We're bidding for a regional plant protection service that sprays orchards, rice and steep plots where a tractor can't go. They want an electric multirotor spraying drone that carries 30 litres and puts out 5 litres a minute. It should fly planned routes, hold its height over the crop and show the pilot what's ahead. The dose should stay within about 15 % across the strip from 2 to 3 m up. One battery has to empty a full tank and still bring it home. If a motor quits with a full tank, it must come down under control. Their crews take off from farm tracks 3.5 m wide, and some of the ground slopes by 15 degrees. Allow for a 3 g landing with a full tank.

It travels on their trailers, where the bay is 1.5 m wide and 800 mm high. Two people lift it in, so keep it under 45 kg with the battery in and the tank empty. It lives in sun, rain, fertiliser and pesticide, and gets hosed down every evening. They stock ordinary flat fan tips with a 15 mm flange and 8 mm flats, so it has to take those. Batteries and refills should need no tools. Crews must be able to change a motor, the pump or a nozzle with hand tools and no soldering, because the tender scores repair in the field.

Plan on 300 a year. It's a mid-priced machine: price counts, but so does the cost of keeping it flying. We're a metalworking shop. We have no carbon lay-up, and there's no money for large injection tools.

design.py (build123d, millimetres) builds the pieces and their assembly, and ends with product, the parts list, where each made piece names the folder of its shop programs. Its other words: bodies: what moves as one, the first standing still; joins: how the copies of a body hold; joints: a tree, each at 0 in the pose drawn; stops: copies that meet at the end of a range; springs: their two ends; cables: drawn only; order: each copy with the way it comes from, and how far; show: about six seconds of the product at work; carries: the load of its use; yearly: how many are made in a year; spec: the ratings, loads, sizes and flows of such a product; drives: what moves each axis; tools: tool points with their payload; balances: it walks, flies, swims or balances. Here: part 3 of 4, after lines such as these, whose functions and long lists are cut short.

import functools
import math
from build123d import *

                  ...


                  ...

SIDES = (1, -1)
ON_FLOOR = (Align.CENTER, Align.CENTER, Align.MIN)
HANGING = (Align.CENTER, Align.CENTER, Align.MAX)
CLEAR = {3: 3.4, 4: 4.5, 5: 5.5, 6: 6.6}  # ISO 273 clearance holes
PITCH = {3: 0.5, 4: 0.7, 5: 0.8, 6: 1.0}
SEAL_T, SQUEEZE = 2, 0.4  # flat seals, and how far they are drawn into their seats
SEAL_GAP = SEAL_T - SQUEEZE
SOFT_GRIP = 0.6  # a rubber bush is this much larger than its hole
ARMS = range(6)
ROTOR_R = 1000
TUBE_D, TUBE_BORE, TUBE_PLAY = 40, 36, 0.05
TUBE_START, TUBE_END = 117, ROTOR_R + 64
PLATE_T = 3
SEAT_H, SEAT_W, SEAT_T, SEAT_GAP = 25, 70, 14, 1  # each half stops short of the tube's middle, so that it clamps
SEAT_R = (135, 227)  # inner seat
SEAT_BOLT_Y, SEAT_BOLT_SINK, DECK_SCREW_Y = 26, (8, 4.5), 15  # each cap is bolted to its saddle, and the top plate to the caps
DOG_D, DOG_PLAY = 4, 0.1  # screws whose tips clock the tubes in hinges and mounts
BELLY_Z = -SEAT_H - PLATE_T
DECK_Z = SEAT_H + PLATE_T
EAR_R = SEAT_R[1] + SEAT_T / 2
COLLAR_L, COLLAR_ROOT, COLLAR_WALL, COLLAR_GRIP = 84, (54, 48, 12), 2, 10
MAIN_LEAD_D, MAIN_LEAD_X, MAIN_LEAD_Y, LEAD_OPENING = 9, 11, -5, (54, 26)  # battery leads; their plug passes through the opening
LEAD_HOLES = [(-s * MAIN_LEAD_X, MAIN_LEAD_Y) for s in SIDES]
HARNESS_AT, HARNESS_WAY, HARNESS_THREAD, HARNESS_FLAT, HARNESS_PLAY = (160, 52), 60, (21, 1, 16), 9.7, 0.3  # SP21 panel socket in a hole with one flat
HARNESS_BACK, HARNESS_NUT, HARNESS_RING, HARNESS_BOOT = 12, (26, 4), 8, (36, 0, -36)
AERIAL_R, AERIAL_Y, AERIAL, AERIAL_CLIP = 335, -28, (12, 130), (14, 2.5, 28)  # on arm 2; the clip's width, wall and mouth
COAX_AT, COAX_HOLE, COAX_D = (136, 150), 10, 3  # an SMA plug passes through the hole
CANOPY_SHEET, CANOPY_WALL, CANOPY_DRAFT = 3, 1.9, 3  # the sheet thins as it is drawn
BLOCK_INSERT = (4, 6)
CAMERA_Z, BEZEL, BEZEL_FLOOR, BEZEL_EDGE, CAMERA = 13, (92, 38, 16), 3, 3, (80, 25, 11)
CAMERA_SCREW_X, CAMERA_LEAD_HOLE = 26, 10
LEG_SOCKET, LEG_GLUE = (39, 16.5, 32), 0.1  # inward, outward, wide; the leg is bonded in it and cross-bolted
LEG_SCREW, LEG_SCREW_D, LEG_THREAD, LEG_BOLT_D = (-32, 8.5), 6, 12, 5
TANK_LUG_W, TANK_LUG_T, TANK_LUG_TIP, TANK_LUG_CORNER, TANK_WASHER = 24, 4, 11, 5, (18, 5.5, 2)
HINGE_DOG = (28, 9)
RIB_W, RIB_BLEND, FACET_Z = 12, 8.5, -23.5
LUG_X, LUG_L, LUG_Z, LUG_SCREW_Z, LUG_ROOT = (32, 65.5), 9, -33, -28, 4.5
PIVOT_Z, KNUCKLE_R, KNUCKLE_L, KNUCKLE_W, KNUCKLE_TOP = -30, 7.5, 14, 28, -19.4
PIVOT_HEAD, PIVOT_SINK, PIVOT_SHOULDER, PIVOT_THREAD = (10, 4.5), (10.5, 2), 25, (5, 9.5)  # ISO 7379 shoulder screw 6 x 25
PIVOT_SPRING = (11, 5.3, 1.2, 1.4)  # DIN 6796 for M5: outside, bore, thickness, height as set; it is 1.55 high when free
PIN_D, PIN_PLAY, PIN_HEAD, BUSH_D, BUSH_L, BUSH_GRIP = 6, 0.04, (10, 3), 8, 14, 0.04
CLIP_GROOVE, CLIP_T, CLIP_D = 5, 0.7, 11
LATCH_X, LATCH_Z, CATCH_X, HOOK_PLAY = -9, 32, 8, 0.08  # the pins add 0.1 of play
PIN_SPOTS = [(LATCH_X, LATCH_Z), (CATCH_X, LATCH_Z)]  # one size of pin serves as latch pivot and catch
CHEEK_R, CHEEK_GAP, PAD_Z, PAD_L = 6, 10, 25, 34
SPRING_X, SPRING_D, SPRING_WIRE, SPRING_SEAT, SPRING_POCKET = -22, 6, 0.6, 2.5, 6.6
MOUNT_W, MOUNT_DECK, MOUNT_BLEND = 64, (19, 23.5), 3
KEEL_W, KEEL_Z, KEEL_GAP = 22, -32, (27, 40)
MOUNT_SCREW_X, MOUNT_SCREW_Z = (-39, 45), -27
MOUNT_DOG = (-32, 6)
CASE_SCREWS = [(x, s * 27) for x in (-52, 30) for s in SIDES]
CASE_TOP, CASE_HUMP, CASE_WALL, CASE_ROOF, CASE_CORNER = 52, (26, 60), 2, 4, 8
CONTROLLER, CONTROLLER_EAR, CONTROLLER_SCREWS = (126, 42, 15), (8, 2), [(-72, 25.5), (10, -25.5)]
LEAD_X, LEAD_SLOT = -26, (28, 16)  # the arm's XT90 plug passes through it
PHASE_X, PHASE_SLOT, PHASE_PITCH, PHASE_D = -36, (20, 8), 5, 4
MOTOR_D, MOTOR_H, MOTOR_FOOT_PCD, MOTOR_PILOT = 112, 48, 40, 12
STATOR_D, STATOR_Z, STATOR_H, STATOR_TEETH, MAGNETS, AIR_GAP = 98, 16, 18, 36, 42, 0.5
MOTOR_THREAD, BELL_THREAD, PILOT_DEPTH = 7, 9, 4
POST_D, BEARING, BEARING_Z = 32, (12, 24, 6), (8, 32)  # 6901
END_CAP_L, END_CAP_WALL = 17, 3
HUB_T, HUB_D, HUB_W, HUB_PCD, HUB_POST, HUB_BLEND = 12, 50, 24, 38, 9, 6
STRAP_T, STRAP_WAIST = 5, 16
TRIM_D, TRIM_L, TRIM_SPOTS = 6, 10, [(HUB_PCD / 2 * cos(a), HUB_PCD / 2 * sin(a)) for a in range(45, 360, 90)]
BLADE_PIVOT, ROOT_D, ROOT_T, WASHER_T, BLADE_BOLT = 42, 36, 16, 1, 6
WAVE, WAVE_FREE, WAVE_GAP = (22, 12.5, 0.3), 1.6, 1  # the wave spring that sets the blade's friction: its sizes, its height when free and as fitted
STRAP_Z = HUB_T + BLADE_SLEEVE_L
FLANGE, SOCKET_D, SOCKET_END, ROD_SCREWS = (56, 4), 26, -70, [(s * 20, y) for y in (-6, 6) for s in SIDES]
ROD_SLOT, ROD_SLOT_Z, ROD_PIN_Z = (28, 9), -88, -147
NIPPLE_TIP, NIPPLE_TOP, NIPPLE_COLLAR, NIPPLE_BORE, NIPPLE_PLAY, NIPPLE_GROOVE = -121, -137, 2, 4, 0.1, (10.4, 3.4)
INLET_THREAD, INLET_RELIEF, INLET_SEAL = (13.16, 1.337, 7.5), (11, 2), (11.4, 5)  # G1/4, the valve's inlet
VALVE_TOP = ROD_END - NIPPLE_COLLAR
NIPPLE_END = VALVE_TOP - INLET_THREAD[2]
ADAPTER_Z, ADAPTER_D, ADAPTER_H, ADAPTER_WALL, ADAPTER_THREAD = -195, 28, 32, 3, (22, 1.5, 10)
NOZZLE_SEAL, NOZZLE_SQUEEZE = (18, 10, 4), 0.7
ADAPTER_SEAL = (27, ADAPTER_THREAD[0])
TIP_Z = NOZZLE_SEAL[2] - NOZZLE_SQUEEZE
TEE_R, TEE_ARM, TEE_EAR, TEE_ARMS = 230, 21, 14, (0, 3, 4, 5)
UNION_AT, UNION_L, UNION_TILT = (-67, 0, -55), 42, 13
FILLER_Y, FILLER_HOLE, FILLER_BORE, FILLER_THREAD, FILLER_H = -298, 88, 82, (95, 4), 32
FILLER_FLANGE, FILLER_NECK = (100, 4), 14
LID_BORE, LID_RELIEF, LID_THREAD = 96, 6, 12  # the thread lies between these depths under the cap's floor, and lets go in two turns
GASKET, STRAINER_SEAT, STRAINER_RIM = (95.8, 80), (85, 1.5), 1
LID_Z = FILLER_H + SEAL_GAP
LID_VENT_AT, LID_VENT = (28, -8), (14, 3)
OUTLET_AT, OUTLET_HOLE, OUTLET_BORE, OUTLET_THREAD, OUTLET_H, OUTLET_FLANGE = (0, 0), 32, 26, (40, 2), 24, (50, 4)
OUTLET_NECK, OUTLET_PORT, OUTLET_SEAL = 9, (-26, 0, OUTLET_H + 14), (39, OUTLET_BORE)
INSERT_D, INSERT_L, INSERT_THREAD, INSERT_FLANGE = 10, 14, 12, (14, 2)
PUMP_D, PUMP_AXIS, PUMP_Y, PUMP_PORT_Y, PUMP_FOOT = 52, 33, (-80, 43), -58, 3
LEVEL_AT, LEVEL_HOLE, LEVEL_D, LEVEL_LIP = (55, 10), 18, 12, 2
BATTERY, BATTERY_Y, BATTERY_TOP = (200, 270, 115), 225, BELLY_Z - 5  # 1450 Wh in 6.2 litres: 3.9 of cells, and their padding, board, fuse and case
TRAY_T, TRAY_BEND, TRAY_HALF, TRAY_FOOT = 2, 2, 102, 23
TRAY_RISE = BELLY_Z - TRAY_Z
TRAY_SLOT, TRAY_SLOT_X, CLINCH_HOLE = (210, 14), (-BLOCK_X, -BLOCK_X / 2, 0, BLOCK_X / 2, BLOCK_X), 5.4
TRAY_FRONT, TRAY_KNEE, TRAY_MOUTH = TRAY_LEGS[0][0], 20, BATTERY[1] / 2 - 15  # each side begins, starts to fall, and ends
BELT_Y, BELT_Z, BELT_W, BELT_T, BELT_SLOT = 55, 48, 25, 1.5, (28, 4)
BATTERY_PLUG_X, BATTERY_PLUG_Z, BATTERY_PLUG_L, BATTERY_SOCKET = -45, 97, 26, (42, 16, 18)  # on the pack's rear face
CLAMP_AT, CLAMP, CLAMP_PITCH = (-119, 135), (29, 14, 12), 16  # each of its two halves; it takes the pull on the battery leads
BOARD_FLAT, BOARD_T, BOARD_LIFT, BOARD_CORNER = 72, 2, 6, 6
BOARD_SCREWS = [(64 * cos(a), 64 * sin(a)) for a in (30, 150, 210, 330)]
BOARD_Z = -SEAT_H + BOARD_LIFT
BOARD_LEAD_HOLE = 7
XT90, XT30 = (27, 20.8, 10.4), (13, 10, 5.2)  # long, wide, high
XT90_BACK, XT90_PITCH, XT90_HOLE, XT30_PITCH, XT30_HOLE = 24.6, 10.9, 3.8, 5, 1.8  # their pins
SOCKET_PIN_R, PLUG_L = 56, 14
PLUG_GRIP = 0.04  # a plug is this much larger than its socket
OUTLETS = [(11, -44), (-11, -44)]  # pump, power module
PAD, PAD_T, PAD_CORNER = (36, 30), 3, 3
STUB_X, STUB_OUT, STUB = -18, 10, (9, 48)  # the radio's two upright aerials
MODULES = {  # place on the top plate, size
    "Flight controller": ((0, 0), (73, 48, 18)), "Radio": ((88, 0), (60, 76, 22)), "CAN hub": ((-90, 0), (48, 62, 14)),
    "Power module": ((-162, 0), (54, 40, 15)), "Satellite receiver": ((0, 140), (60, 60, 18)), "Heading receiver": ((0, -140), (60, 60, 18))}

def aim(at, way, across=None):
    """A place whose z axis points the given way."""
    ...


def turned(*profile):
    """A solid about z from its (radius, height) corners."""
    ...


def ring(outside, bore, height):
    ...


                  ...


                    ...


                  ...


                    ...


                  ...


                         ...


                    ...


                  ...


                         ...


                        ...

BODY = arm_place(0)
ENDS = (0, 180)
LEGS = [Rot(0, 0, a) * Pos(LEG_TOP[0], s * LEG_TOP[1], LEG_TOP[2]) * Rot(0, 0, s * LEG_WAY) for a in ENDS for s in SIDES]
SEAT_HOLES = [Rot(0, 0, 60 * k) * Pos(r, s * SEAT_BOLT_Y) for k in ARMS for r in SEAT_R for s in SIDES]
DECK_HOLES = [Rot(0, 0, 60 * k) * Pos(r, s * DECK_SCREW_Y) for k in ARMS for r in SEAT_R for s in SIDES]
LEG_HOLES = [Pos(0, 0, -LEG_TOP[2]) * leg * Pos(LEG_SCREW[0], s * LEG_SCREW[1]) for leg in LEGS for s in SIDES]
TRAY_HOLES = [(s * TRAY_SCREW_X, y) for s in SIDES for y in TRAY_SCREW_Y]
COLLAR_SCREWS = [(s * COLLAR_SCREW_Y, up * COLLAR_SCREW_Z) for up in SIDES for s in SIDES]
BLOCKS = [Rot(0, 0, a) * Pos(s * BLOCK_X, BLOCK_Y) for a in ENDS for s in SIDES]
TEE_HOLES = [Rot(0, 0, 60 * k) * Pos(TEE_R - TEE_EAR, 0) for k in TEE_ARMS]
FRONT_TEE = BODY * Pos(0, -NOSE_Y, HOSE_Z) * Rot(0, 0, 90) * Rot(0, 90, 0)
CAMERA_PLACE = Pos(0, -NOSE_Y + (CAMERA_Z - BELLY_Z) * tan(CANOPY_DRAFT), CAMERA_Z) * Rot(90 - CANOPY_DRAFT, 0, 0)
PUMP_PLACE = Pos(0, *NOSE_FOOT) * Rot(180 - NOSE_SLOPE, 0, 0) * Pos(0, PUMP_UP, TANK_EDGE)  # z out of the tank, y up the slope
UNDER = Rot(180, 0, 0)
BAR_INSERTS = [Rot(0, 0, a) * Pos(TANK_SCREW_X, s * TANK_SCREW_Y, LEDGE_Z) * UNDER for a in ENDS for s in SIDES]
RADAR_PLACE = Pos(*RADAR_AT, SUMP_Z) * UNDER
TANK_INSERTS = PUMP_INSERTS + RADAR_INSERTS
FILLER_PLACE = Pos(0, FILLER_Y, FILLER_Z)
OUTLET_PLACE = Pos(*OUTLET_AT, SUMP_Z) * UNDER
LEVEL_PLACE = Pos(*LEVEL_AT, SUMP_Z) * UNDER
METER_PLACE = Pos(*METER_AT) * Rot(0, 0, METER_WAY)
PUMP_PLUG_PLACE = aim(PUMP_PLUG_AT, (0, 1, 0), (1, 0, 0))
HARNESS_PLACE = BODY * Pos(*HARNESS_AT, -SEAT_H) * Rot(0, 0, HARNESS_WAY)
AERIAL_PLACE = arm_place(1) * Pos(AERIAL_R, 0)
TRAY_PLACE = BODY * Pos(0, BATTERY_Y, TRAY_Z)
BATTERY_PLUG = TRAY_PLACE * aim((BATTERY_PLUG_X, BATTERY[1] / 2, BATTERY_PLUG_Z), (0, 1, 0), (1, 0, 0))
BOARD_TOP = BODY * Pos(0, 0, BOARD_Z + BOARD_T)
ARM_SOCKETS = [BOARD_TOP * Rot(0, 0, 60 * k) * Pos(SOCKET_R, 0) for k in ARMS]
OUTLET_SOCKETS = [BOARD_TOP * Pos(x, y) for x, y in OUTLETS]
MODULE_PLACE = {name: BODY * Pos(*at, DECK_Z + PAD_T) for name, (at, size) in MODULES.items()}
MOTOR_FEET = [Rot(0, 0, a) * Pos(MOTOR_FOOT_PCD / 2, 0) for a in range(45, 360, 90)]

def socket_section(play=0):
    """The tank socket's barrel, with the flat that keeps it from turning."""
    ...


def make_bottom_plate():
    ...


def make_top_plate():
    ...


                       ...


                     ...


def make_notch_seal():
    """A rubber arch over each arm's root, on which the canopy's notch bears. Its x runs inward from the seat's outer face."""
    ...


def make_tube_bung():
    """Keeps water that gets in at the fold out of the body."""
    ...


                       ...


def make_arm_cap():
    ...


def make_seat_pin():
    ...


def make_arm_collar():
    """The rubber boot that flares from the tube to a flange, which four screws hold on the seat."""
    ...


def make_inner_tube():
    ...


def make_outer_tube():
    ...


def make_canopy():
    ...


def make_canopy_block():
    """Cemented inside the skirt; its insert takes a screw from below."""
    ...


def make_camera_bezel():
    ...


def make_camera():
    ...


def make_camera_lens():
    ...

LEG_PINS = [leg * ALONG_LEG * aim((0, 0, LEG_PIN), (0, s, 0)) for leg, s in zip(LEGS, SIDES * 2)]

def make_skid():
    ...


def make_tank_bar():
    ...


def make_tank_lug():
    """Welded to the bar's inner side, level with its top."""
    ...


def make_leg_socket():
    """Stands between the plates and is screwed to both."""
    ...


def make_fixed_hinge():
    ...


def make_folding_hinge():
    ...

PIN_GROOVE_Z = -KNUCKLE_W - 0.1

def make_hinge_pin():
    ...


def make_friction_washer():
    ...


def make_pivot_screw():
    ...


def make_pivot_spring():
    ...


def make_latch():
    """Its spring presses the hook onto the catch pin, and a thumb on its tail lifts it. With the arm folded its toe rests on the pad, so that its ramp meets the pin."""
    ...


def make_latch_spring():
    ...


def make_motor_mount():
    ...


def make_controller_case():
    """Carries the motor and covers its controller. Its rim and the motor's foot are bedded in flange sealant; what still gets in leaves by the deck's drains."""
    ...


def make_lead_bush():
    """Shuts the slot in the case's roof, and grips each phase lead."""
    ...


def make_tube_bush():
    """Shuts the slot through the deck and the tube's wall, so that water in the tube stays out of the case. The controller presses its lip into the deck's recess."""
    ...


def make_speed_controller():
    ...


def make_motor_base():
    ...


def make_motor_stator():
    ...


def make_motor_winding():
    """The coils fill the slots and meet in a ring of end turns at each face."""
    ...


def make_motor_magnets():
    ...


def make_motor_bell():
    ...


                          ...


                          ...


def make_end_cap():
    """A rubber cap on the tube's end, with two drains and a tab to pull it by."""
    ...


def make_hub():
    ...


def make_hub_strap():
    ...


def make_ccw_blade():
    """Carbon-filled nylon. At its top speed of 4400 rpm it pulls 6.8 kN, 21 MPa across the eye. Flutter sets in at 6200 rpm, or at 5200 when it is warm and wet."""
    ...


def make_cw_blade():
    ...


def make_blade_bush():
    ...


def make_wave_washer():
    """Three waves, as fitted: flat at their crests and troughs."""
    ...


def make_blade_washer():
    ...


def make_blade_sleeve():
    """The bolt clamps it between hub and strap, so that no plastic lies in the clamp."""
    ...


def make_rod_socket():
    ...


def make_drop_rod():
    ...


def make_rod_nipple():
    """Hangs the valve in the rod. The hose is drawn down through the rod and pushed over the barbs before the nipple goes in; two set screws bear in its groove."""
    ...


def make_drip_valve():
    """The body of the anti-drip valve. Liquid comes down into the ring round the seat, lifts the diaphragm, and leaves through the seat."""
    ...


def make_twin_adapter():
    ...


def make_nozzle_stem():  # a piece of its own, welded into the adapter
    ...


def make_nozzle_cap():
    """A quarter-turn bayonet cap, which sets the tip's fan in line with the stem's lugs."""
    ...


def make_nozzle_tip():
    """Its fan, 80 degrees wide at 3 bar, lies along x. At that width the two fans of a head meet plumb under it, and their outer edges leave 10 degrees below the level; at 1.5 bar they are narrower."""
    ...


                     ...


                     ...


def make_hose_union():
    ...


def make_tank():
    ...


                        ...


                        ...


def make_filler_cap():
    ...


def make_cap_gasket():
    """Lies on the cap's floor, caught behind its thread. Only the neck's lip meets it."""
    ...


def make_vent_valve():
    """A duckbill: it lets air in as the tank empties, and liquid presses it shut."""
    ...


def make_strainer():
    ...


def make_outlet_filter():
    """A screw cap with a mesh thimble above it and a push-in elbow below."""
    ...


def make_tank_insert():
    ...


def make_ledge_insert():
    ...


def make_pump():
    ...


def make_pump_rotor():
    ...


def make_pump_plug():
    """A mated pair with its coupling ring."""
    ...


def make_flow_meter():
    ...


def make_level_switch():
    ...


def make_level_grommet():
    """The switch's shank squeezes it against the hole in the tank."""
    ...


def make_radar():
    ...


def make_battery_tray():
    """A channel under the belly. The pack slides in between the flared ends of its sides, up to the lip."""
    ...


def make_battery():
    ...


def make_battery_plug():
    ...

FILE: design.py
def make_battery_strap():
    """Its halves are sewn through the tray's sides. Buckled behind the pack, it draws the pack against the lip; undone, it hangs clear."""
    t, side, end, corner = BELT_T, TRAY_HALF + TRAY_T, BATTERY[1] / 2, BATTERY[0] / 2 - 1
    slot = BELT_Y + BELT_SLOT[1] / 2 - 0.5
    with BuildPart() as strap:
        with BuildSketch():
            Polygon((0, end + t), (0, end), (corner, end), (side, TRAY_MOUTH), (side, slot), (TRAY_HALF, slot), (TRAY_HALF, slot - t), (side + t, slot - t),
                    (side + t, TRAY_MOUTH), (corner + t, end + t), align=None)
            mirror(about=Plane.YZ)
            with Locations((-BATTERY_PLUG_X, end + t + 2)):  # buckle
                RectangleRounded(30, 6, 2)
        extrude(amount=BELT_W / 2, both=True)
    return strap.part


def make_lead_clamp():
    """One half of it."""
    with BuildPart() as clamp:
        Box(*CLAMP, align=ON_FLOOR)
        with GridLocations(CLAMP_PITCH, 0, 2, 1):
            Cylinder(MAIN_LEAD_D / 2, CLAMP[1], rotation=(90, 0, 0), mode=Mode.SUBTRACT)
        Cylinder(CLEAR[4] / 2, CLAMP[2], align=ON_FLOOR, mode=Mode.SUBTRACT)
    return clamp.part


def board_outline():
    with BuildSketch() as outline:
        RegularPolygon(BOARD_FLAT, 6, major_radius=False, rotation=30)
        fillet(outline.vertices(), BOARD_CORNER)
    return outline.sketch


def make_distribution_board():
    with BuildPart() as board:
        with BuildSketch():
            add(board_outline())
            with Locations(*BOARD_SCREWS):
                Circle(3.2 / 2, mode=Mode.SUBTRACT)
            with Locations(*LEAD_HOLES[:2]):
                Circle(BOARD_LEAD_HOLE / 2, mode=Mode.SUBTRACT)
            with PolarLocations(SOCKET_PIN_R, len(ARMS)), GridLocations(0, XT90_PITCH, 1, 2):
                Circle(XT90_HOLE / 2, mode=Mode.SUBTRACT)
            with Locations(*OUTLETS), GridLocations(XT30_PITCH, 0, 2, 1):
                Circle(XT30_HOLE / 2, mode=Mode.SUBTRACT)
        extrude(amount=BOARD_T)
    return board.part


def make_board_spacer():
    return ring(7, 3.2, BOARD_LIFT)


def keyed(wide, high):
    """The section of an XT connector: two corners are cut off beside the minus pole, so that it goes in one way only."""
    with BuildSketch() as section:
        Rectangle(wide, high)
        chamfer(section.vertices().group_by(Axis.X)[0], high / 4)
    return section.sketch


def make_arm_socket():
    long, wide, high = XT90
    with BuildPart() as socket:
        for depth, less, mode in ((long, 0, Mode.ADD), (11, 2, Mode.SUBTRACT)):
            with BuildSketch(Plane.YZ.shift_origin((0, 0, high / 2))):
                add(keyed(wide - less, high - less), rotation=180)
            extrude(amount=-depth, mode=mode)
        with Locations((-XT90_BACK, 0)), GridLocations(0, XT90_PITCH, 1, 2):
            Cylinder(XT90_HOLE / 2 - 0.1, BOARD_T + 1, align=HANGING)
    return socket.part


def make_arm_plug():
    long, wide, high = XT90
    with BuildPart() as plug:
        for depth, less in ((PLUG_L, 0), (-10.5, 2 - PLUG_GRIP)):
            with BuildSketch(Plane.YZ.shift_origin((0, 0, high / 2))):
                add(keyed(wide - less, high - less), rotation=180)
            extrude(amount=depth)
    return plug.part


def make_outlet_socket():
    long, wide, high = XT30
    with BuildPart() as socket:
        for start, less, mode in ((0, 0, Mode.ADD), (4, 1.4, Mode.SUBTRACT)):
            with BuildSketch(Plane.XY.offset(start)):
                add(keyed(wide - less, high - less))
            extrude(amount=9 - start, mode=mode)
        with GridLocations(XT30_PITCH, 0, 2, 1):
            Cylinder(XT30_HOLE / 2 - 0.1, BOARD_T + 1, align=HANGING)
    return socket.part


def make_outlet_plug():
    long, wide, high = XT30
    with BuildPart() as plug:
        for depth, less in ((7, 0), (-4.5, 1.4 - PLUG_GRIP)):
            with BuildSketch(Plane.XY.offset(9)):
                add(keyed(wide - less, high - less))
            extrude(amount=depth)
    return plug.part


def grommet(long, wide, leads, d):
    """It is split, closes tightly round the leads, and is pushed into the belly from below."""
    with BuildPart() as bush:
        for more, z, thick, taper in ((4, -1.5, 1.5, 0), (SOFT_GRIP, 0, PLATE_T, 0), (1.6, PLATE_T, 2, 30)):
            with BuildSketch(Plane.XY.offset(z)):
                SlotOverall(long + more, wide + more) if long > wide else Circle((wide + more) / 2)
            extrude(amount=thick, taper=taper)
        with Locations(*leads):
            Cylinder(d / 2, 4 * PLATE_T, mode=Mode.SUBTRACT)
    return bush.part


def make_grommet(): return grommet(*LEAD_OPENING, [(s * MAIN_LEAD_X, 0) for s in SIDES], MAIN_LEAD_D)
def make_aerial_grommet(): return grommet(COAX_HOLE, COAX_HOLE, [(0, 0)], COAX_D)


def make_tank_socket():
    """It goes in from above with its leads on; its flange has a gasket."""
    size, _, long = HARNESS_THREAD
    with BuildPart() as socket:
        add(turned((0, 0), (13, 0), (13, 3), (9, 3), (9, HARNESS_BACK), (0, HARNESS_BACK)))
        extrude(socket_section(), -long)
        with Locations((0, 0, -long)):
            Cylinder(size / 2 - 2.5, long - 6, align=ON_FLOOR, mode=Mode.SUBTRACT)
    return socket.part


def make_socket_nut():
    with BuildPart() as nut:
        with BuildSketch():
            RegularPolygon(HARNESS_NUT[0] / 2, 6, major_radius=False)
            Circle(HARNESS_THREAD[0] / 2, mode=Mode.SUBTRACT)
        extrude(amount=HARNESS_NUT[1])
    return nut.part


def make_tank_plug():
    """An angled plug, whose coupling ring screws on the socket."""
    r, long, (reach, _, boot) = HARNESS_THREAD[0] / 2, HARNESS_THREAD[2], HARNESS_BOOT
    with BuildPart() as plug:
        add(turned((0, -7), (r - 2.6, -7), (r - 2.6, -long), (r, -long), (r, -HARNESS_RING), (13, -HARNESS_RING), (13, -24), (10, -24), (10, boot - 8), (8, boot - 10), (0, boot - 10)))
        with Locations((0, 0, boot)):
            Cylinder(9, reach, rotation=(0, 90, 0), align=ON_FLOOR)
    return plug.part


def make_link_aerial():
    """A sleeve dipole that hangs from a clip on the tube. It stands upright under the plates, and looks fore and aft between body and tank."""
    (wide, wall, mouth), r, long = AERIAL_CLIP, AERIAL[0] / 2, AERIAL[1]
    with BuildPart() as aerial:
        with BuildSketch(Plane.YZ):
            Circle(TUBE_D / 2 + wall)
            with Locations((AERIAL_Y - wide / 2, 0)):
                Rectangle(wide / 2 - AERIAL_Y, wide, align=(Align.MIN, Align.MAX))
            Circle((TUBE_D - TUBE_PLAY) / 2, mode=Mode.SUBTRACT)
            Rectangle(TUBE_D, mouth, align=(Align.MIN, Align.CENTER), mode=Mode.SUBTRACT)
        extrude(amount=wide / 2, both=True)
        with Locations((0, AERIAL_Y)):
            add(turned((0, -wide), (r, -wide), (r, -40), (r - 1.5, -44), (r - 2, 2 - long), (r - 4, -long), (0, -long)))
    return aerial.part


def make_damper_pad():
    with BuildPart() as pad:
        with BuildSketch():
            RectangleRounded(*PAD, PAD_CORNER)
        extrude(amount=PAD_T)
    return pad.part


def make_module(name):
    long, wide, high = MODULES[name][1]
    with BuildPart() as module:
        with BuildSketch():
            Circle(long / 2) if long == wide else RectangleRounded(long, wide, 4)
        extrude(amount=high)
        chamfer(module.edges().group_by(Axis.Z)[-1], 6 if long == wide else 1.5)
        if name == "Radio":  # its fan, and its aerials for the cellular link and the second receiver
            with Locations((0, 0, high)):
                Cylinder(19, 7, align=HANGING, mode=Mode.SUBTRACT)
                with Locations((0, 0, -7)):
                    Cylinder(8, 6, align=ON_FLOOR)
                    with PolarLocations(12, 7):
                        Box(11, 1, 5, rotation=(0, 0, 25), align=ON_FLOOR)
            with Locations((STUB_X, 0, high / 2)):
                Cylinder(STUB[0] / 2 - 1, wide + 2 * STUB_OUT, rotation=(90, 0, 0))
            with Locations(*[(STUB_X, s * (wide / 2 + STUB_OUT), (high - STUB[0]) / 2) for s in SIDES]):
                Cylinder(STUB[0] / 2, STUB[1], align=ON_FLOOR)
        elif long != wide:  # rows of sockets
            with Locations(*[(x, s * wide / 2, high / 2) for x in (-14, 0, 14) for s in SIDES]):
                Box(10, 6, 4.5, mode=Mode.SUBTRACT)
    return module.part


# ---------------------------------------------------------------- standard parts

def with_key(blank, top, key, depth):
    with BuildPart() as screw:
        add(blank)
        with BuildSketch(Plane.XY.offset(top)):
            RegularPolygon(key / 2, 6, major_radius=False)
        extrude(amount=-depth, mode=Mode.SUBTRACT)
    return screw.part


@functools.cache
def make_cap_screw(d, length):  # ISO 4762
    head, key = {3: (5.5, 2.5), 4: (7, 3), 5: (8.5, 4), 6: (10, 5)}[d]
    blank = turned((0, -length), (0.38 * d, -length), (d / 2, 0.12 * d - length), (d / 2, 0), (head / 2, 0), (head / 2, 0.9 * d), (head / 2 - 0.1 * d, d), (0, d))
    return with_key(blank, d, key, 0.55 * d)

@functools.cache
def make_button_screw(d, length):  # ISO 7380
    (head, key), high = {3: (5.7, 2), 4: (7.6, 2.5), 5: (9.5, 3), 6: (10.5, 4)}[d], 0.55 * d
    blank = turned((0, -length), (0.38 * d, -length), (d / 2, 0.12 * d - length), (d / 2, 0), (head / 2, 0), (head / 2, 0.15 * high), (0.45 * head, 0.4 * high), (0.22 * head, high), (0, high))
    return with_key(blank, high, key, 0.6 * high)


@functools.cache
def make_lock_nut(d):  # ISO 10511, but ISO 7040 for M5
    flats, body, high = {3: (5.5, 2.4, 4), 4: (7, 3.2, 5), 5: (8, 4.7, 6.2)}[d]
    with BuildPart() as nut:
        with BuildSketch():
            RegularPolygon(flats / 2, 6, major_radius=False)
        extrude(amount=body)
        with Locations((0, 0, body)):
            Cone(0.47 * flats, 0.4 * flats, high - body, align=ON_FLOOR)
        Cylinder(d / 2, high, align=ON_FLOOR, mode=Mode.SUBTRACT)
    return nut.part


def make_e_clip():  # DIN 6799
    with BuildPart() as clip:
        add(ring(CLIP_D, CLIP_GROOVE, CLIP_T))
        Box(CLIP_D, 0.82 * CLIP_GROOVE, CLIP_D, align=(Align.MIN, Align.CENTER, Align.CENTER), mode=Mode.SUBTRACT)
    return clip.part


def make_set_screw(d, length):  # ISO 4026
    return with_key(turned((0, -length), (0.38 * d, -length), (d / 2, 0.12 * d - length), (d / 2, 0), (0, 0)), 0, d / 2, 0.6 * d)


def make_clinch_nut():
    return turned((2, -0.9), (CLINCH_HOLE / 2, -0.9), (CLINCH_HOLE / 2, 0), (3.95, 0), (3.95, 2), (2, 2))


# ---------------------------------------------------------------- assembly

def on_arms(place, shape, *spots):
    """Copies on all six arms, arm by arm."""
    return [place(k) * spot * shape for k in ARMS for spot in spots or [Location()]]


def across(x, y, z, side=1):
    """A place on an arm whose z axis points across it."""
    return aim((x, y, z), (0, side, 0), (1, 0, 0))


if __name__ == "__main__":
    saddle, arm_cap, leg_socket, skid, bar = make_arm_saddle(), make_arm_cap(), make_leg_socket(), make_skid(), make_tank_bar()
    ccw_blade, cw_blade, bell = make_ccw_blade(), make_cw_blade(), make_motor_bell()
    tee, insert, block, pad = make_hose_tee(), make_tank_insert(), make_canopy_block(), make_damper_pad()
    clinch_nut, spacer, lug, clamp, blade_bush = make_clinch_nut(), make_board_spacer(), make_tank_lug(), make_lead_clamp(), make_blade_bush()
    flank_seal, end_seal = make_flank_seal(), make_end_seal()
    arm_socket, arm_plug, outlet_socket, outlet_plug = make_arm_socket(), make_arm_plug(), make_outlet_socket(), make_outlet_plug()
    stem, nozzle_cap, tip = make_nozzle_stem(), make_nozzle_cap(), make_nozzle_tip()
    belly, deck = BODY * Pos(0, 0, BELLY_Z), BODY * Pos(0, 0, DECK_Z)
    on_plate = BODY * Pos(0, 0, -SEAT_H)
    pivots = [Rot(0, 0, end) * Pos(BLADE_PIVOT, 0) for end in ENDS]
    dog = make_set_screw(DOG_D, 10)
    bearing_seats = [Pos(0, 0, z) for z in BEARING_Z]
    assembly = Compound(children=[
        belly * make_bottom_plate(),  # Bottom plate-1
        BODY * Pos(0, 0, SEAT_H) * make_top_plate(),  # Top plate-1
        *on_arms(arm_place, saddle, *[Pos(r, 0) * UNDER for r in SEAT_R]),  # Arm saddle
        *on_arms(arm_place, arm_cap, *[Pos(r, 0) for r in SEAT_R]),  # Arm cap
        *[belly * hole * UNDER * make_button_screw(4, 10) for hole in SEAT_HOLES],  # Saddle screw
        *[BODY * hole * Pos(0, 0, SEAT_H - SEAT_BOLT_SINK[1]) * make_cap_screw(4, 35) for hole in SEAT_HOLES],  # Seat bolt
        *[deck * hole * make_button_screw(4, 10) for hole in DECK_HOLES],  # Deck screw
        *on_arms(arm_place, make_seat_pin(), *[Pos(r, 0, -SEAT_H) for r in SEAT_R]),  # Seat pin
        *[Rot(0, 0, a) * skid for a in ENDS],  # Skid
        *[Rot(0, 0, a) * bar for a in ENDS],  # Tank bar
        *[place * lug for place in BAR_INSERTS],  # Tank lug
        *[leg * leg_socket for leg in LEGS],  # Leg socket
        *[pin * Pos(0, 0, LEG_SOCKET[2] / 2) * make_button_screw(LEG_BOLT_D, 40) for pin in LEG_PINS],  # Leg bolt
        *[pin * UNDER * Pos(0, 0, LEG_SOCKET[2] / 2) * make_lock_nut(LEG_BOLT_D) for pin in LEG_PINS],  # Leg nut
        *[face * make_button_screw(LEG_SCREW_D, 12) for face in [belly * hole * UNDER for hole in LEG_HOLES] + [deck * hole for hole in LEG_HOLES]],  # Socket screw
        *on_arms(arm_place, make_inner_tube()),  # Inner tube
        *on_arms(arm_place, make_arm_collar(), Pos(EAR_R, 0)),  # Arm collar
        *on_arms(arm_place, make_button_screw(3, 6), *[aim((EAR_R + COLLAR_WALL, y, z), (1, 0, 0)) for y, z in COLLAR_SCREWS]),  # Collar screw
        *on_arms(arm_place, make_tube_bung(), Pos(TUBE_START, 0)),  # Tube bung
        *on_arms(arm_place, make_notch_seal(), Pos(EAR_R, 0) * Rot(0, 0, 180)),  # Notch seal
        *[face * Rot(0, 0, a) * flank_seal for face in (belly, on_plate * UNDER) for a in ENDS],  # Flank seal
        *[belly * Rot(0, 0, a) * end_seal for a in ENDS],  # End seal
        *on_arms(hinge_place, make_fixed_hinge()),  # Fixed hinge
        *on_arms(hinge_place, make_folding_hinge()),  # Folding hinge
        *on_arms(hinge_place, make_cap_screw(4, 12), *[across(way * x, RIB_W / 2, LUG_SCREW_Z) for way in (-1, 1) for x in LUG_X]),  # Hinge screw
        *on_arms(hinge_place, dog, *[Pos(way * HINGE_DOG[0], HINGE_DOG[1], PAD_Z) for way in (-1, 1)]),  # Hinge set screw
        *on_arms(hinge_place, ring(BUSH_D + BUSH_GRIP, PIN_D, BUSH_L), across(0, -BUSH_L / 2, PIVOT_Z)),  # Hinge bush
        *on_arms(hinge_place, make_friction_washer(), *[across(0, s * RIB_W / 2, PIVOT_Z, s) for s in SIDES]),  # Friction washer
        *on_arms(hinge_place, make_pivot_screw(), across(0, KNUCKLE_W / 2 - PIVOT_SINK[1], PIVOT_Z)),  # Pivot screw
        *on_arms(hinge_place, make_pivot_spring(), across(0, -KNUCKLE_W / 2, PIVOT_Z, -1)),  # Pivot spring
        *on_arms(hinge_place, make_lock_nut(PIVOT_THREAD[0]), across(0, -KNUCKLE_W / 2 - PIVOT_SPRING[3], PIVOT_Z, -1)),  # Pivot nut
        *on_arms(hinge_place, make_hinge_pin(), *[across(x, KNUCKLE_W / 2, z) for x, z in PIN_SPOTS]),  # Hinge pin
        *on_arms(hinge_place, make_e_clip(), *[across(x, KNUCKLE_W / 2 + PIN_GROOVE_Z - CLIP_T, z) * Rot(0, 0, 90) for x, z in PIN_SPOTS]),  # Hinge clip
        *on_arms(hinge_place, make_latch(), Pos(LATCH_X, 0, LATCH_Z)),  # Latch
        *on_arms(hinge_place, make_latch_spring(), Pos(SPRING_X, 0, PAD_Z - SPRING_SEAT)),  # Latch spring
        *on_arms(hinge_place, make_outer_tube()),  # Outer tube
        *on_arms(pod_place, make_motor_mount()),  # Motor mount
        *on_arms(pod_place, make_button_screw(4, 20), *[across(x, -KEEL_W / 2, MOUNT_SCREW_Z, -1) for x in MOUNT_SCREW_X]),  # Mount screw
        *on_arms(pod_place, dog, Pos(*MOUNT_DOG, KEEL_Z + 5) * UNDER),  # Mount set screw
        *on_arms(pod_place, make_tube_bush(), Pos(LEAD_X, 0, MOUNT_DECK[1] - SEAL_GAP) * UNDER),  # Tube bush
        *on_arms(pod_place, make_end_cap(), Pos(TUBE_END - ROTOR_R - END_CAP_L + END_CAP_WALL, 0)),  # End cap
        *on_arms(pod_place, make_speed_controller(), Pos(0, 0, MOUNT_DECK[1])),  # Speed controller
        *on_arms(pod_place, make_button_screw(3, 6), *[Pos(x, y, MOUNT_DECK[1] + CONTROLLER_EAR[1]) for x, y in CONTROLLER_SCREWS]),  # Controller screw
        *on_arms(pod_place, make_controller_case()),  # Controller case
        *on_arms(motor_place, make_lead_bush(), Pos(PHASE_X, 0, -CASE_ROOF)),  # Lead bush
        *on_arms(pod_place, make_cap_screw(4, 12), *[Pos(x, y, MOUNT_DECK[0]) * UNDER for x, y in CASE_SCREWS]),  # Case screw
        *on_arms(motor_place, make_cap_screw(4, 10), *[foot * Pos(0, 0, -CASE_ROOF) * UNDER for foot in MOTOR_FEET]),  # Motor screw
        *on_arms(motor_place, make_motor_base()),  # Motor base
        *on_arms(motor_place, make_motor_stator(), Pos(0, 0, STATOR_Z)),  # Motor stator
        *on_arms(motor_place, make_motor_winding(), Pos(0, 0, STATOR_Z)),  # Motor winding
        *on_arms(motor_place, make_bearing_outer(), *bearing_seats),  # Bearing outer ring
        *on_arms(motor_place, make_bearing_inner(), *bearing_seats),  # Bearing inner ring
        *on_arms(motor_place, make_motor_magnets(), Pos(0, 0, STATOR_Z)),  # Motor magnets
        *on_arms(hub_place, bell, Pos(0, 0, -MOTOR_H)),  # Motor bell
        *on_arms(hub_place, make_hub()),  # Hub
        *on_arms(hub_place, make_hub_strap(), Pos(0, 0, STRAP_Z)),  # Hub strap
        *on_arms(hub_place, make_cap_screw(5, 20), *[Pos(0, s * HUB_PCD / 2, HUB_T) for s in SIDES]),  # Hub screw
        *on_arms(hub_place, make_set_screw(TRIM_D, TRIM_L), Pos(*TRIM_SPOTS[0], HUB_T)),  # Trim screw
        *on_arms(hub_place, make_cap_screw(5, 45), *[Pos(s * HUB_PCD / 2, 0, STRAP_Z + STRAP_T) for s in SIDES]),  # Strap screw
        *on_arms(hub_place, make_cap_screw(BLADE_BOLT, 35), *[pivot * Pos(0, 0, STRAP_Z + STRAP_T) for pivot in pivots]),  # Blade bolt
        *on_arms(hub_place, make_blade_sleeve(), *[pivot * Pos(0, 0, HUB_T) for pivot in pivots]),  # Blade sleeve
        *on_arms(hub_place, make_wave_washer(), *[pivot * Pos(0, 0, HUB_T) for pivot in pivots]),  # Wave washer
        *on_arms(hub_place, make_blade_washer(), *[pivot * Pos(0, 0, z) for z in (HUB_T + WAVE_GAP, STRAP_Z - WASHER_T) for pivot in pivots]),  # Blade washer
        *[blade_place(k, end) * ccw_blade for k in ARMS[::2] for end in ENDS],  # CCW blade
        *[blade_place(k, end) * cw_blade for k in ARMS[1::2] for end in ENDS],  # CW blade
        *[blade_place(k, end) * blade_bush for k in ARMS for end in ENDS],  # Blade bush
        *on_arms(pod_place, make_rod_socket()),  # Rod socket
        *on_arms(pod_place, make_cap_screw(4, 12), *[Pos(x, y, KEEL_Z - FLANGE[1]) * UNDER for x, y in ROD_SCREWS]),  # Rod screw
        *on_arms(pod_place, make_drop_rod()),  # Drop rod
        *on_arms(valve_place, make_drip_valve()),  # Drip valve
        *on_arms(pod_place, make_rod_nipple()),  # Rod nipple
        *on_arms(pod_place, ring(*INLET_SEAL, SEAL_T), Pos(0, 0, NIPPLE_END - SEAL_GAP)),  # Inlet seal
        *on_arms(pod_place, make_set_screw(3, 6), *[aim((s * (NIPPLE_GROOVE[0] / 2 + 6), 0, ROD_PIN_Z), (s, 0, 0)) for s in SIDES]),  # Valve screw
        *on_arms(valve_place, ring(*ADAPTER_SEAL, SEAL_T), Pos(0, 0, ADAPTER_Z)),  # Adapter seal
        *on_arms(valve_place, make_twin_adapter(), Pos(0, 0, ADAPTER_Z)),  # Twin adapter
        *[stem_place(k, s) * stem for k in ARMS for s in SIDES],  # Nozzle stem
        *[tip_place(k, s) * Pos(0, 0, -NOZZLE_SQUEEZE) * ring(*NOZZLE_SEAL) for k in ARMS for s in SIDES],  # Nozzle seal
        *[tip_place(k, s) * Pos(0, 0, TIP_Z) * tip for k in ARMS for s in SIDES],  # Nozzle tip
        *[tip_place(k, s) * nozzle_cap for k in ARMS for s in SIDES],  # Nozzle cap
        *on_arms(pod_place, make_hose_union(), Pos(UNION_AT) * Rot(0, UNION_TILT, 0)),  # Hose union
        *[tee_place(k) * tee for k in TEE_ARMS],  # Hose tee
        FRONT_TEE * make_feed_tee(),  # Feed tee-1
        *[on_plate * hole * make_button_screw(3, 20) for hole in TEE_HOLES],  # Tee screw
        *[tee_place(k) * Pos(-TEE_EAR, 0, -2) * UNDER * make_lock_nut(3) for k in TEE_ARMS],  # Tee nut
        BODY * make_canopy(),  # Canopy-1
        *[on_plate * place * block for place in BLOCKS],  # Canopy block
        *[on_plate * place * UNDER * turned((1.5, 0), (2, 0), (2, -BLOCK_INSERT[1]), (1.5, -BLOCK_INSERT[1])) for place in BLOCKS],  # Block insert
        *[belly * place * UNDER * make_button_screw(3, 8) for place in BLOCKS],  # Canopy screw
        BODY * CAMERA_PLACE * make_camera_bezel(),  # Camera bezel-1
        BODY * CAMERA_PLACE * Pos(0, 0, BEZEL_FLOOR) * make_camera(),  # Camera-1
        BODY * CAMERA_PLACE * Pos(0, 0, BEZEL_FLOOR + CAMERA[2]) * make_camera_lens(),  # Camera lens-1
        *[BODY * CAMERA_PLACE * Pos(s * CAMERA_SCREW_X, 0, -CANOPY_WALL) * UNDER * make_button_screw(3, 10) for s in SIDES],  # Camera screw
        make_tank(),  # Tank-1
        *[place * insert for place in TANK_INSERTS],  # Tank insert
        *[place * make_ledge_insert() for place in BAR_INSERTS],  # Ledge insert
        *[place * Pos(0, 0, TANK_LUG_T) * ring(*TANK_WASHER) for place in BAR_INSERTS],  # Tank washer
        *[place * Pos(0, 0, TANK_LUG_T + TANK_WASHER[2]) * make_cap_screw(5, 16) for place in BAR_INSERTS],  # Tank screw
        *[place * Pos(0, 0, INSERT_FLANGE[1] + PUMP_FOOT) * make_cap_screw(5, 12) for place in TANK_INSERTS],  # Pump screw
        FILLER_PLACE * make_filler_neck(),  # Filler neck-1
        FILLER_PLACE * Pos(0, 0, FILLER_H - STRAINER_SEAT[1]) * make_strainer(),  # Strainer-1
        FILLER_PLACE * Pos(0, 0, LID_Z - SEAL_T) * make_cap_gasket(),  # Cap gasket-1
        FILLER_PLACE * Pos(0, 0, LID_Z) * make_filler_cap(),  # Filler cap-1
        FILLER_PLACE * Pos(*LID_VENT_AT, LID_Z) * make_vent_valve(),  # Vent valve-1
        OUTLET_PLACE * make_outlet_neck(),  # Outlet neck-1
        OUTLET_PLACE * Pos(0, 0, OUTLET_H - SQUEEZE) * ring(*OUTLET_SEAL, SEAL_T),  # Outlet seal-1
        OUTLET_PLACE * make_outlet_filter(),  # Outlet filter-1
        LEVEL_PLACE * make_level_grommet(),  # Level grommet-1
        LEVEL_PLACE * Pos(0, 0, LEVEL_LIP) * make_level_switch(),  # Level switch-1
        RADAR_PLACE * Pos(0, 0, INSERT_FLANGE[1]) * make_radar(),  # Radar-1
        PUMP_PLACE * Pos(0, 0, INSERT_FLANGE[1]) * make_pump(),  # Pump-1
        PUMP_PLACE * aim((0, 0, INSERT_FLANGE[1] + PUMP_AXIS), (0, 1, 0)) * make_pump_rotor(),  # Pump rotor-1
        PUMP_PLUG_PLACE * make_pump_plug(),  # Pump plug-1
        METER_PLACE * make_flow_meter(),  # Flow meter-1
        TRAY_PLACE * make_battery_tray(),  # Battery tray-1
        *[TRAY_PLACE * Pos(x, y, TRAY_RISE - TRAY_T) * UNDER * clinch_nut for x, y in TRAY_HOLES],  # Tray nut
        *[TRAY_PLACE * Pos(x, y, TRAY_RISE + PLATE_T) * make_button_screw(4, 8) for x, y in TRAY_HOLES],  # Tray screw
        TRAY_PLACE * make_battery(),  # Battery-1
        TRAY_PLACE * Pos(0, 0, BELT_Z) * make_battery_strap(),  # Battery strap-1
        BATTERY_PLUG * make_battery_plug(),  # Battery plug-1
        *[belly * Pos(*CLAMP_AT, -CLAMP[2]) * turn * clamp for turn in (Location(), UNDER)],  # Lead clamp
        on_plate * Pos(CLAMP_AT) * make_button_screw(4, 35),  # Clamp screw-1
        belly * Pos(*CLAMP_AT, -2 * CLAMP[2]) * UNDER * make_lock_nut(4),  # Clamp nut-1
        belly * Pos(0, MAIN_LEAD_Y) * make_grommet(),  # Grommet-1
        HARNESS_PLACE * make_tank_socket(),  # Tank socket-1
        HARNESS_PLACE * Pos(0, 0, -PLATE_T) * UNDER * make_socket_nut(),  # Socket nut-1
        HARNESS_PLACE * make_tank_plug(),  # Tank plug-1
        belly * Pos(COAX_AT) * make_aerial_grommet(),  # Aerial grommet-1
        AERIAL_PLACE * make_link_aerial(),  # Link aerial-1
        *[on_plate * Pos(x, y) * spacer for x, y in BOARD_SCREWS],  # Board spacer
        BODY * Pos(0, 0, BOARD_Z) * make_distribution_board(),  # Distribution board-1
        *[BOARD_TOP * Pos(x, y) * make_button_screw(3, 16) for x, y in BOARD_SCREWS],  # Board screw
        *[belly * Pos(x, y) * UNDER * make_lock_nut(3) for x, y in BOARD_SCREWS],  # Board nut
        *[place * arm_socket for place in ARM_SOCKETS],  # Arm socket
        *[place * arm_plug for place in ARM_SOCKETS],  # Arm plug
        *[place * outlet_socket for place in OUTLET_SOCKETS],  # Outlet socket
        *[place * outlet_plug for place in OUTLET_SOCKETS],  # Outlet plug
        *[place * Pos(0, 0, -PAD_T) * pad for place in MODULE_PLACE.values()],  # Damper pad
        MODULE_PLACE["Flight controller"] * make_module("Flight controller"),  # Flight controller-1
        MODULE_PLACE["Radio"] * make_module("Radio"),  # Radio-1
        MODULE_PLACE["CAN hub"] * make_module("CAN hub"),  # CAN hub-1
        MODULE_PLACE["Power module"] * make_module("Power module"),  # Power module-1
        MODULE_PLACE["Satellite receiver"] * make_module("Satellite receiver"),  # Satellite receiver-1
        MODULE_PLACE["Heading receiver"] * make_module("Heading receiver"),  # Heading receiver-1
    ])


# ---------------------------------------------------------------- product

def point(place, *at):
    return [round(v, 3) + 0 for v in (place * Pos(*at)).position]


def way(place, *along):
    return [round(v, 5) + 0 for v in (place * Pos(*along)).position - place.position]


def copies(name, count, first=0):
    return [f"{name}-{first + i + 1}" for i in range(count)]


def of_arm(k, name, each=1):
    return copies(name, each, k * each)


def blades(k):
    return of_arm(k // 2, "CW blade" if k % 2 else "CCW blade", 2)


def made(name, material, finish, **more):
    return {name: {"folder": name.lower().replace(" ", "_"), "material": material, "finish": finish, **more}}


def bought(name, what, finish=None, material=None, grams=None, **more):
    return {name: {"bought": what, **{key: v for key, v in (("finish", finish), ("material", material), ("grams", grams)) if v}, **more}}


def thread(d, start, end, male=False, pitch=None):
    return {"male": male, "d": d, "pitch": pitch or PITCH[d], "from": list(start), "to": list(end)}


BLACK, GRAPHITE, WHITE, HOSE = "#1c1c1c anodised", "#303030 plastic", "#f2f2f2 plastic", "#dcdcdc plastic"
AL6061, AL7075, STAINLESS = "aluminium 6061-T6", "aluminium 7075-T6", "stainless steel 304"
MOTOR = "outer-rotor brushless motor 9818, 100 rpm/V, 14S, 4.2 kW peak, on two 6901 bearings"
PUMP = "brushless motor with diaphragm pump head and controller with a PWM speed input, 44 to 61 V 60 W, 5 L/min at 3.5 bar, IP67"
CAMERA_UNIT = "20 MP camera with two lamps, 12 V 5 W"
BLADE_PAIR = "matched and balanced pair of folding propeller blades 36 x 11 inch, carbon-filled nylon, with bronze bushes 12 x 16, rated to 5000 rpm"
# Screws are stainless A4-80. Those that go into tapped metal take thread locker.
SCREWS = {"Saddle screw": "ISO7380 M4x10", "Seat bolt": "ISO4762 M4x35", "Deck screw": "ISO7380 M4x10", "Leg bolt": "ISO7380 M5x40", "Leg nut": "ISO7040 M5", "Socket screw": "ISO7380 M6x12",
          "Hinge screw": "ISO4762 M4x12", "Hinge clip": "DIN6799 5", "Hinge set screw": "ISO4026 M4x10", "Mount set screw": "ISO4026 M4x10", "Pivot nut": "ISO7040 M5", "Trim screw": "ISO4026 M6x10",
          "Mount screw": "ISO7380 M4x20", "Case screw": "ISO4762 M4x12", "Motor screw": "ISO4762 M4x10", "Hub screw": "ISO4762 M5x20", "Strap screw": "ISO4762 M5x45",
          "Blade bolt": "ISO4762 M6x35", "Rod screw": "ISO4762 M4x12", "Valve screw": "ISO4026 M3x6", "Tee screw": "ISO7380 M3x20", "Canopy screw": "ISO7380 M3x8",
          "Camera screw": "ISO7380 M3x10", "Tank screw": "ISO4762 M5x16", "Pump screw": "ISO4762 M5x12", "Tray nut": "CLINCH M4", "Tray screw": "ISO7380 M4x8",
          "Board screw": "ISO7380 M3x16", "Board nut": "ISO10511 M3", "Tee nut": "ISO10511 M3", "Controller screw": "ISO7380 M3x6", "Clamp screw": "ISO7380 M4x35",
          "Clamp nut": "ISO10511 M4", "Collar screw": "ISO7380 M3x6"}

pieces = {
    **made("Bottom plate", AL6061, BLACK), **made("Top plate", AL6061, BLACK),
    **made("Notch seal", "rubber EPDM", GRAPHITE), **made("Flank seal", "foam", "black rubber"), **made("End seal", "foam", "black rubber"),  # closed-cell EPDM sponge
    **made("Friction washer", "phenolic laminate", GRAPHITE),
    **made("Arm saddle", AL6061, BLACK), **made("Arm cap", AL6061, BLACK), **made("Leg socket", AL6061, BLACK),
    **made("Skid", AL6061, "black paint"), **made("Tank bar", AL6061, "black paint"), **made("Tank lug", AL6061, "black paint"),
    **made("Arm collar", "rubber EPDM", GRAPHITE), **made("End cap", "rubber EPDM", "black rubber"),
    **made("Fixed hinge", AL7075, BLACK), **made("Folding hinge", AL7075, BLACK), **made("Latch", AL7075, BLACK),
    **made("Seat pin", "stainless steel 420", "stainless steel"), **made("Hinge pin", "stainless steel 420", "stainless steel"), **made("Latch spring", STAINLESS, "stainless steel"),
    **made("Motor mount", AL6061, BLACK), **made("Controller case", AL6061, BLACK),
    **made("Hub", AL7075, BLACK), **made("Hub strap", AL7075, BLACK), **made("Blade washer", "acetal (POM)", "black plastic"),
    **made("Blade sleeve", "stainless steel 303", "stainless steel"),
    **made("Rod socket", AL6061, BLACK), **made("Drop rod", AL6061, BLACK),
    **made("Twin adapter", "acetal (POM)", GRAPHITE, threads=[thread(ADAPTER_THREAD[0], (0, 0, 0), (0, 0, -ADAPTER_THREAD[2]), pitch=ADAPTER_THREAD[1])]),
    **made("Rod nipple", "stainless steel 303", "stainless steel", threads=[thread(INLET_THREAD[0], (0, 0, NIPPLE_END), (0, 0, VALVE_TOP - INLET_RELIEF[1]), True, INLET_THREAD[1])]),
    **made("Nozzle stem", "acetal (POM)", GRAPHITE), **made("Nozzle cap", "acetal (POM)", "#2fd39a plastic"),
    **made("Canopy", "ASA", "#ee1515 plastic"), **made("Canopy block", "ASA", "#ee1515 plastic"), **made("Camera bezel", "ASA", WHITE),
    **made("Tank", "HDPE", WHITE),  # an unpigmented grade, through which the level shows, stabilised against sunlight; the 30 l line on the nose is left undrawn
    **made("Filler neck", "HDPE", WHITE, threads=[thread(FILLER_THREAD[0], (0, 0, FILLER_H), (0, 0, FILLER_NECK), True, FILLER_THREAD[1])]),
    **made("Outlet neck", "HDPE", WHITE, threads=[thread(OUTLET_THREAD[0], (0, 0, OUTLET_H), (0, 0, OUTLET_NECK), True, OUTLET_THREAD[1])]),
    **made("Filler cap", "PP", "#2b8fd8 plastic", threads=[thread(FILLER_THREAD[0], (0, 0, -LID_THREAD), (0, 0, -LID_RELIEF), pitch=FILLER_THREAD[1])]),
    **made("Cap gasket", "rubber FKM", "black rubber"), **made("Damper pad", "foam", "black rubber"),
    **made("Battery tray", "aluminium 5052-H32", BLACK), **made("Distribution board", "FR4", "black plastic"),
    **{name: {"bought": size, "finish": "blackened steel", "material": "stainless steel 316"} for name, size in SCREWS.items()},
    **bought("Block insert", "INSERT M3x6"),
    **bought("Inner tube", "ground carbon fibre tube 40 x 36, 380 long, drilled and reamed to order", GRAPHITE, "carbon fibre", 139),
    **bought("Outer tube", "ground carbon fibre tube 40 x 36, 545 long, drilled to order", GRAPHITE, "carbon fibre", 199),
    **bought("Hinge bush", "wrapped bronze bush 6 x 8 x 14", "bronze", "phosphor bronze", 2.7),
    **bought("Pivot screw", "shoulder screw ISO 7379 6 x 25, M5", "blackened steel", "stainless steel 420", 9,
             threads=[thread(PIVOT_THREAD[0], (0, 0, -PIVOT_SHOULDER), (0, 0, -PIVOT_SHOULDER - PIVOT_THREAD[1]), True)]),
    **bought("Pivot spring", "conical spring washer DIN 6796 for M5, 1.55 high when free", "blackened steel", "stainless spring steel 301", 0.7),
    **bought("Wave washer", f"wave washer {WAVE[1]} x {WAVE[0]} x {WAVE[2]}, {WAVE_FREE} high when free, 120 N at {WAVE_GAP}", "stainless steel", "stainless spring steel 301", 0.6),
    **bought("CCW blade", BLADE_PAIR, "#a4a4a4 plastic", "carbon-filled PA6", 170), **bought("CW blade", BLADE_PAIR, "#a4a4a4 plastic", "carbon-filled PA6", 170),
    **bought("Blade bush", BLADE_PAIR, "bronze", "sintered bronze", 9.5),
    **bought("Tank washer", "extra large washer ISO 7094 for M5, 5.5 x 18 x 2", "blackened steel", "stainless steel 316", 3.6),
    **bought("Speed controller", "potted field-oriented speed controller, 14S, 80 A, 120 A peak, CAN, with sealed phase plugs", "#23303a plastic", "epoxy", 140),
    **bought("Motor base", MOTOR, BLACK, "aluminium", 125, threads=[thread(4, point(foot, 0, 0, 0), point(foot, 0, 0, MOTOR_THREAD)) for foot in MOTOR_FEET]),
    **bought("Motor stator", MOTOR, "steel", "electrical steel M270-35A", 270), **bought("Motor winding", MOTOR, "copper", "copper", 150),
    **bought("Motor magnets", MOTOR, "steel", "steel", 130),
    **bought("Motor bell", MOTOR, BLACK, "aluminium", 165,
             threads=[thread(5, *[(HUB_PCD / 2 * cos(a), HUB_PCD / 2 * sin(a), z) for z in (MOTOR_H, MOTOR_H - BELL_THREAD)]) for a in range(0, 360, 90)]),
    **bought("Bearing outer ring", MOTOR, "steel", "bearing steel 100Cr6", 8), **bought("Bearing inner ring", MOTOR, "steel", "bearing steel 100Cr6", 3),

    **bought("Drip valve", "anti-drip diaphragm check valve, opens at 0.7 bar, G1/4 inlet, FKM seals", GRAPHITE, "acetal (POM)", 35,
             threads=[thread(ADAPTER_THREAD[0], (0, 0, ADAPTER_Z), (0, 0, ADAPTER_Z - ADAPTER_THREAD[2]), True, ADAPTER_THREAD[1]),
                      thread(INLET_THREAD[0], (0, 0, VALVE_TOP), (0, 0, NIPPLE_END - SEAL_GAP), pitch=INLET_THREAD[1])]),
    **bought("Inlet seal", "flat seal for G1/4, 11.4 x 5 x 2", "black rubber", "rubber FKM", 0.3),
    **bought("Vent valve", "duckbill valve with a 16 mm flange, opens at 5 mbar", "black rubber", "rubber FKM", 2),
    **bought("Nozzle seal", "nozzle cap seal 18 x 10 x 4, 60 Shore A", "black rubber", "rubber FKM", 1.3), **bought("Adapter seal", "flat seal 27 x 22 x 2", "black rubber", "rubber FKM", 0.7),
    **bought("Outlet seal", "flat seal 39 x 26 x 2", "black rubber", "rubber FKM", 2.4), **bought("Level grommet", "top-hat grommet 12 x 18", "black rubber", "rubber FKM", 3),
    **bought("Nozzle tip", "flat fan spray tip 80-015, 8 across its flats", "stainless steel", "stainless steel 316", 7),
    **bought("Hose union", "push-in union 8 mm", "black plastic", "acetal (POM)", 7), **bought("Feed tee", "push-in tee 8 mm", "black plastic", "acetal (POM)", 10),
    **bought("Hose tee", "push-in tee 8 mm with mounting ear", "black plastic", "acetal (POM)", 11),
    **bought("Camera", CAMERA_UNIT, "black plastic", "ABS", 40, threads=[thread(3, (s * CAMERA_SCREW_X, 0, 0), (s * CAMERA_SCREW_X, 0, 6)) for s in SIDES]),
    **bought("Camera lens", CAMERA_UNIT, "chrome", "glass", 4),
    **bought("Tank insert", "closed spin-weld insert, HDPE with a stainless M5 core", WHITE, "HDPE", 4,
             threads=[thread(5, (0, 0, INSERT_FLANGE[1]), (0, 0, INSERT_FLANGE[1] - INSERT_THREAD))]),
    **bought("Ledge insert", "blind moulded-in insert M5, knurled, 16 x 14", "stainless steel", STAINLESS, 20, threads=[thread(5, (0, 0, 0), (0, 0, -INSERT_THREAD))]),
    **bought("Strainer", "basket strainer 81 x 60, 18 mesh", WHITE, "PP", 20),
    **bought("Outlet filter", "tank outlet M40x2 with 50 mesh filter and 12 mm push-in elbow", "black plastic", "PP", 35,
             threads=[thread(OUTLET_THREAD[0], (0, 0, OUTLET_NECK + 2), (0, 0, OUTLET_H), pitch=OUTLET_THREAD[1])]),
    **bought("Level switch", "optical empty-tank switch 5 V, with a barbed 12 mm shank", "black plastic", "PP", 4),
    **bought("Radar", "24 GHz terrain radar, 12 V 2 W, CAN", WHITE, "ASA", 95),
    **bought("Pump", PUMP, GRAPHITE, "PA6-GF30", 290), **bought("Pump rotor", PUMP, "steel", "steel", 98),
    **bought("Flow meter", "in-line Hall flow meter 5 V, 0.3 to 6 L/min, 12 mm push-in", WHITE, "acetal (POM)", 25),
    **bought("Battery", "lithium polymer battery pack in a hard case, 14S 51.8 V 28 Ah 25C, with 400 A 80 V main fuse, protection board, thermistors and switch", GRAPHITE, "PC", 8550),
    **bought("Battery strap", "webbing strap 25 mm with cam buckle", "black fabric", "fabric", 30),
    **bought("Battery plug", "anti-spark battery plug QS12, 250 A, 500 A for seconds", "black plastic", "PA6", 60),
    **bought("Grommet", "split oval grommet 54 x 26, for two leads of 9", "black rubber", "rubber EPDM", 8),
    **bought("Lead bush", "split sealing grommet 20 x 8, for three leads of 4", "black rubber", "rubber EPDM", 1),
    **bought("Aerial grommet", "split grommet 3 x 10", "black rubber", "rubber EPDM", 0.7), **bought("Lead clamp", "half shell of a twin cable clamp 2 x 9, ribbed", "black plastic", "PA6", 4),
    **bought("Tank socket", "panel socket SP21, 12 poles, 5 A, IP68", "black plastic", "PA6", 12,
             threads=[thread(HARNESS_THREAD[0], (0, 0, -PLATE_T), (0, 0, -HARNESS_THREAD[2]), True, HARNESS_THREAD[1])]),
    **bought("Socket nut", "panel nut M21 x 1", "black plastic", "PA6", 1, threads=[thread(HARNESS_THREAD[0], (0, 0, 0), (0, 0, HARNESS_NUT[1]), pitch=HARNESS_THREAD[1])]),
    **bought("Tank plug", "angled lead plug SP21, 12 poles, 5 A, IP68", "black plastic", "PA6", 28,
             threads=[thread(HARNESS_THREAD[0], (0, 0, -HARNESS_RING), (0, 0, -HARNESS_THREAD[2]), pitch=HARNESS_THREAD[1])]),
    **bought("Pump plug", "in-line plug and socket, 4 poles, 5 A, IP67", "black plastic", "PA6", 14),
    **bought("Link aerial", "2.4 GHz sleeve dipole aerial on a clip for 40 mm tube", "black plastic", "ABS", 18),
    **bought("Tube bush", "split sealing grommet 28 x 16 with a lip, for three leads", "black rubber", "rubber EPDM", 3), **bought("Tube bung", "split rubber bung 36, for three leads", "black rubber", "rubber EPDM", 9),
    **bought("Board spacer", "spacer sleeve 7 x 3.2 x 6", WHITE, "PA6", 0.2),
    **bought("Arm socket", "board socket XT90PW, 40 A, 90 A peak", "#f0c000 plastic", "PA6", 9), **bought("Arm plug", "lead plug XT90, 40 A, 90 A peak", "#f0c000 plastic", "PA6", 8),
    **bought("Outlet socket", "board socket XT30UPB, 15 A", "#f0c000 plastic", "PA6", 1), **bought("Outlet plug", "lead plug XT30U, 15 A", "#f0c000 plastic", "PA6", 1),
    **bought("Flight controller", "crop-spraying flight controller with gyroscopes, accelerometers, barometer and a landing mode for a lost motor, 5 V 5 W", "#45484c paint", "aluminium", 87),
    **bought("Radio", "fan-cooled control, video and cellular radio with two stub aerials, 12 V 6 W", "black plastic", "aluminium", 110),
    **bought("CAN hub", "CAN hub, 12 ports, 12 V 1 W", "black plastic", "ABS", 40),
    **bought("Power module", "power module, 18 to 120 V DC in, 12 V 3 A and two independent 5 V 3 A out", "black plastic", "aluminium", 60),
    **bought("Satellite receiver", "RTK satellite receiver with patch aerial, 5 V 1 W", WHITE, "ABS", 60),
    **bought("Heading receiver", "moving-baseline RTK satellite receiver with patch aerial, 5 V 1 W", WHITE, "ABS", 60),
}

ROTOR_PIECES = (("Motor bell", 1), ("Motor magnets", 1), ("Bearing inner ring", 2))
STATOR_PIECES = (("Motor base", 1), ("Motor stator", 1), ("Motor winding", 1), ("Bearing outer ring", 2))
HUB_PIECES = (("Hub", 1), ("Hub strap", 1), ("Hub screw", 2), ("Trim screw", 1), ("Strap screw", 2), ("Blade bolt", 2), ("Blade sleeve", 2), ("Wave washer", 2), ("Blade washer", 4))
OUTER_PIECES = (("Folding hinge", 1), ("Hinge bush", 1), ("Outer tube", 1), ("Motor mount", 1), ("Mount screw", 2), ("Mount set screw", 1), ("Tube bush", 1), ("End cap", 1),
                ("Speed controller", 1), ("Controller screw", 2), ("Rod nipple", 1), ("Inlet seal", 1),
                ("Controller case", 1), ("Lead bush", 1), ("Case screw", 4), ("Motor screw", 4), ("Rod socket", 1), ("Rod screw", 4), ("Drop rod", 1), ("Drip valve", 1),
                ("Valve screw", 2), ("Adapter seal", 1), ("Twin adapter", 1), ("Nozzle stem", 2), ("Nozzle seal", 2), ("Nozzle tip", 2), ("Nozzle cap", 2), ("Hose union", 1))


def all_of(k, kinds):
    return [copy for name, each in kinds for copy in of_arm(k, name, each)]


bodies = {"frame": ["Bottom plate-1"], "pump rotor": ["Pump rotor-1"], "filler cap": ["Filler cap-1", "Cap gasket-1", "Vent valve-1"]}
joints, stops, springs, drives, joins = [], [], [], [], []
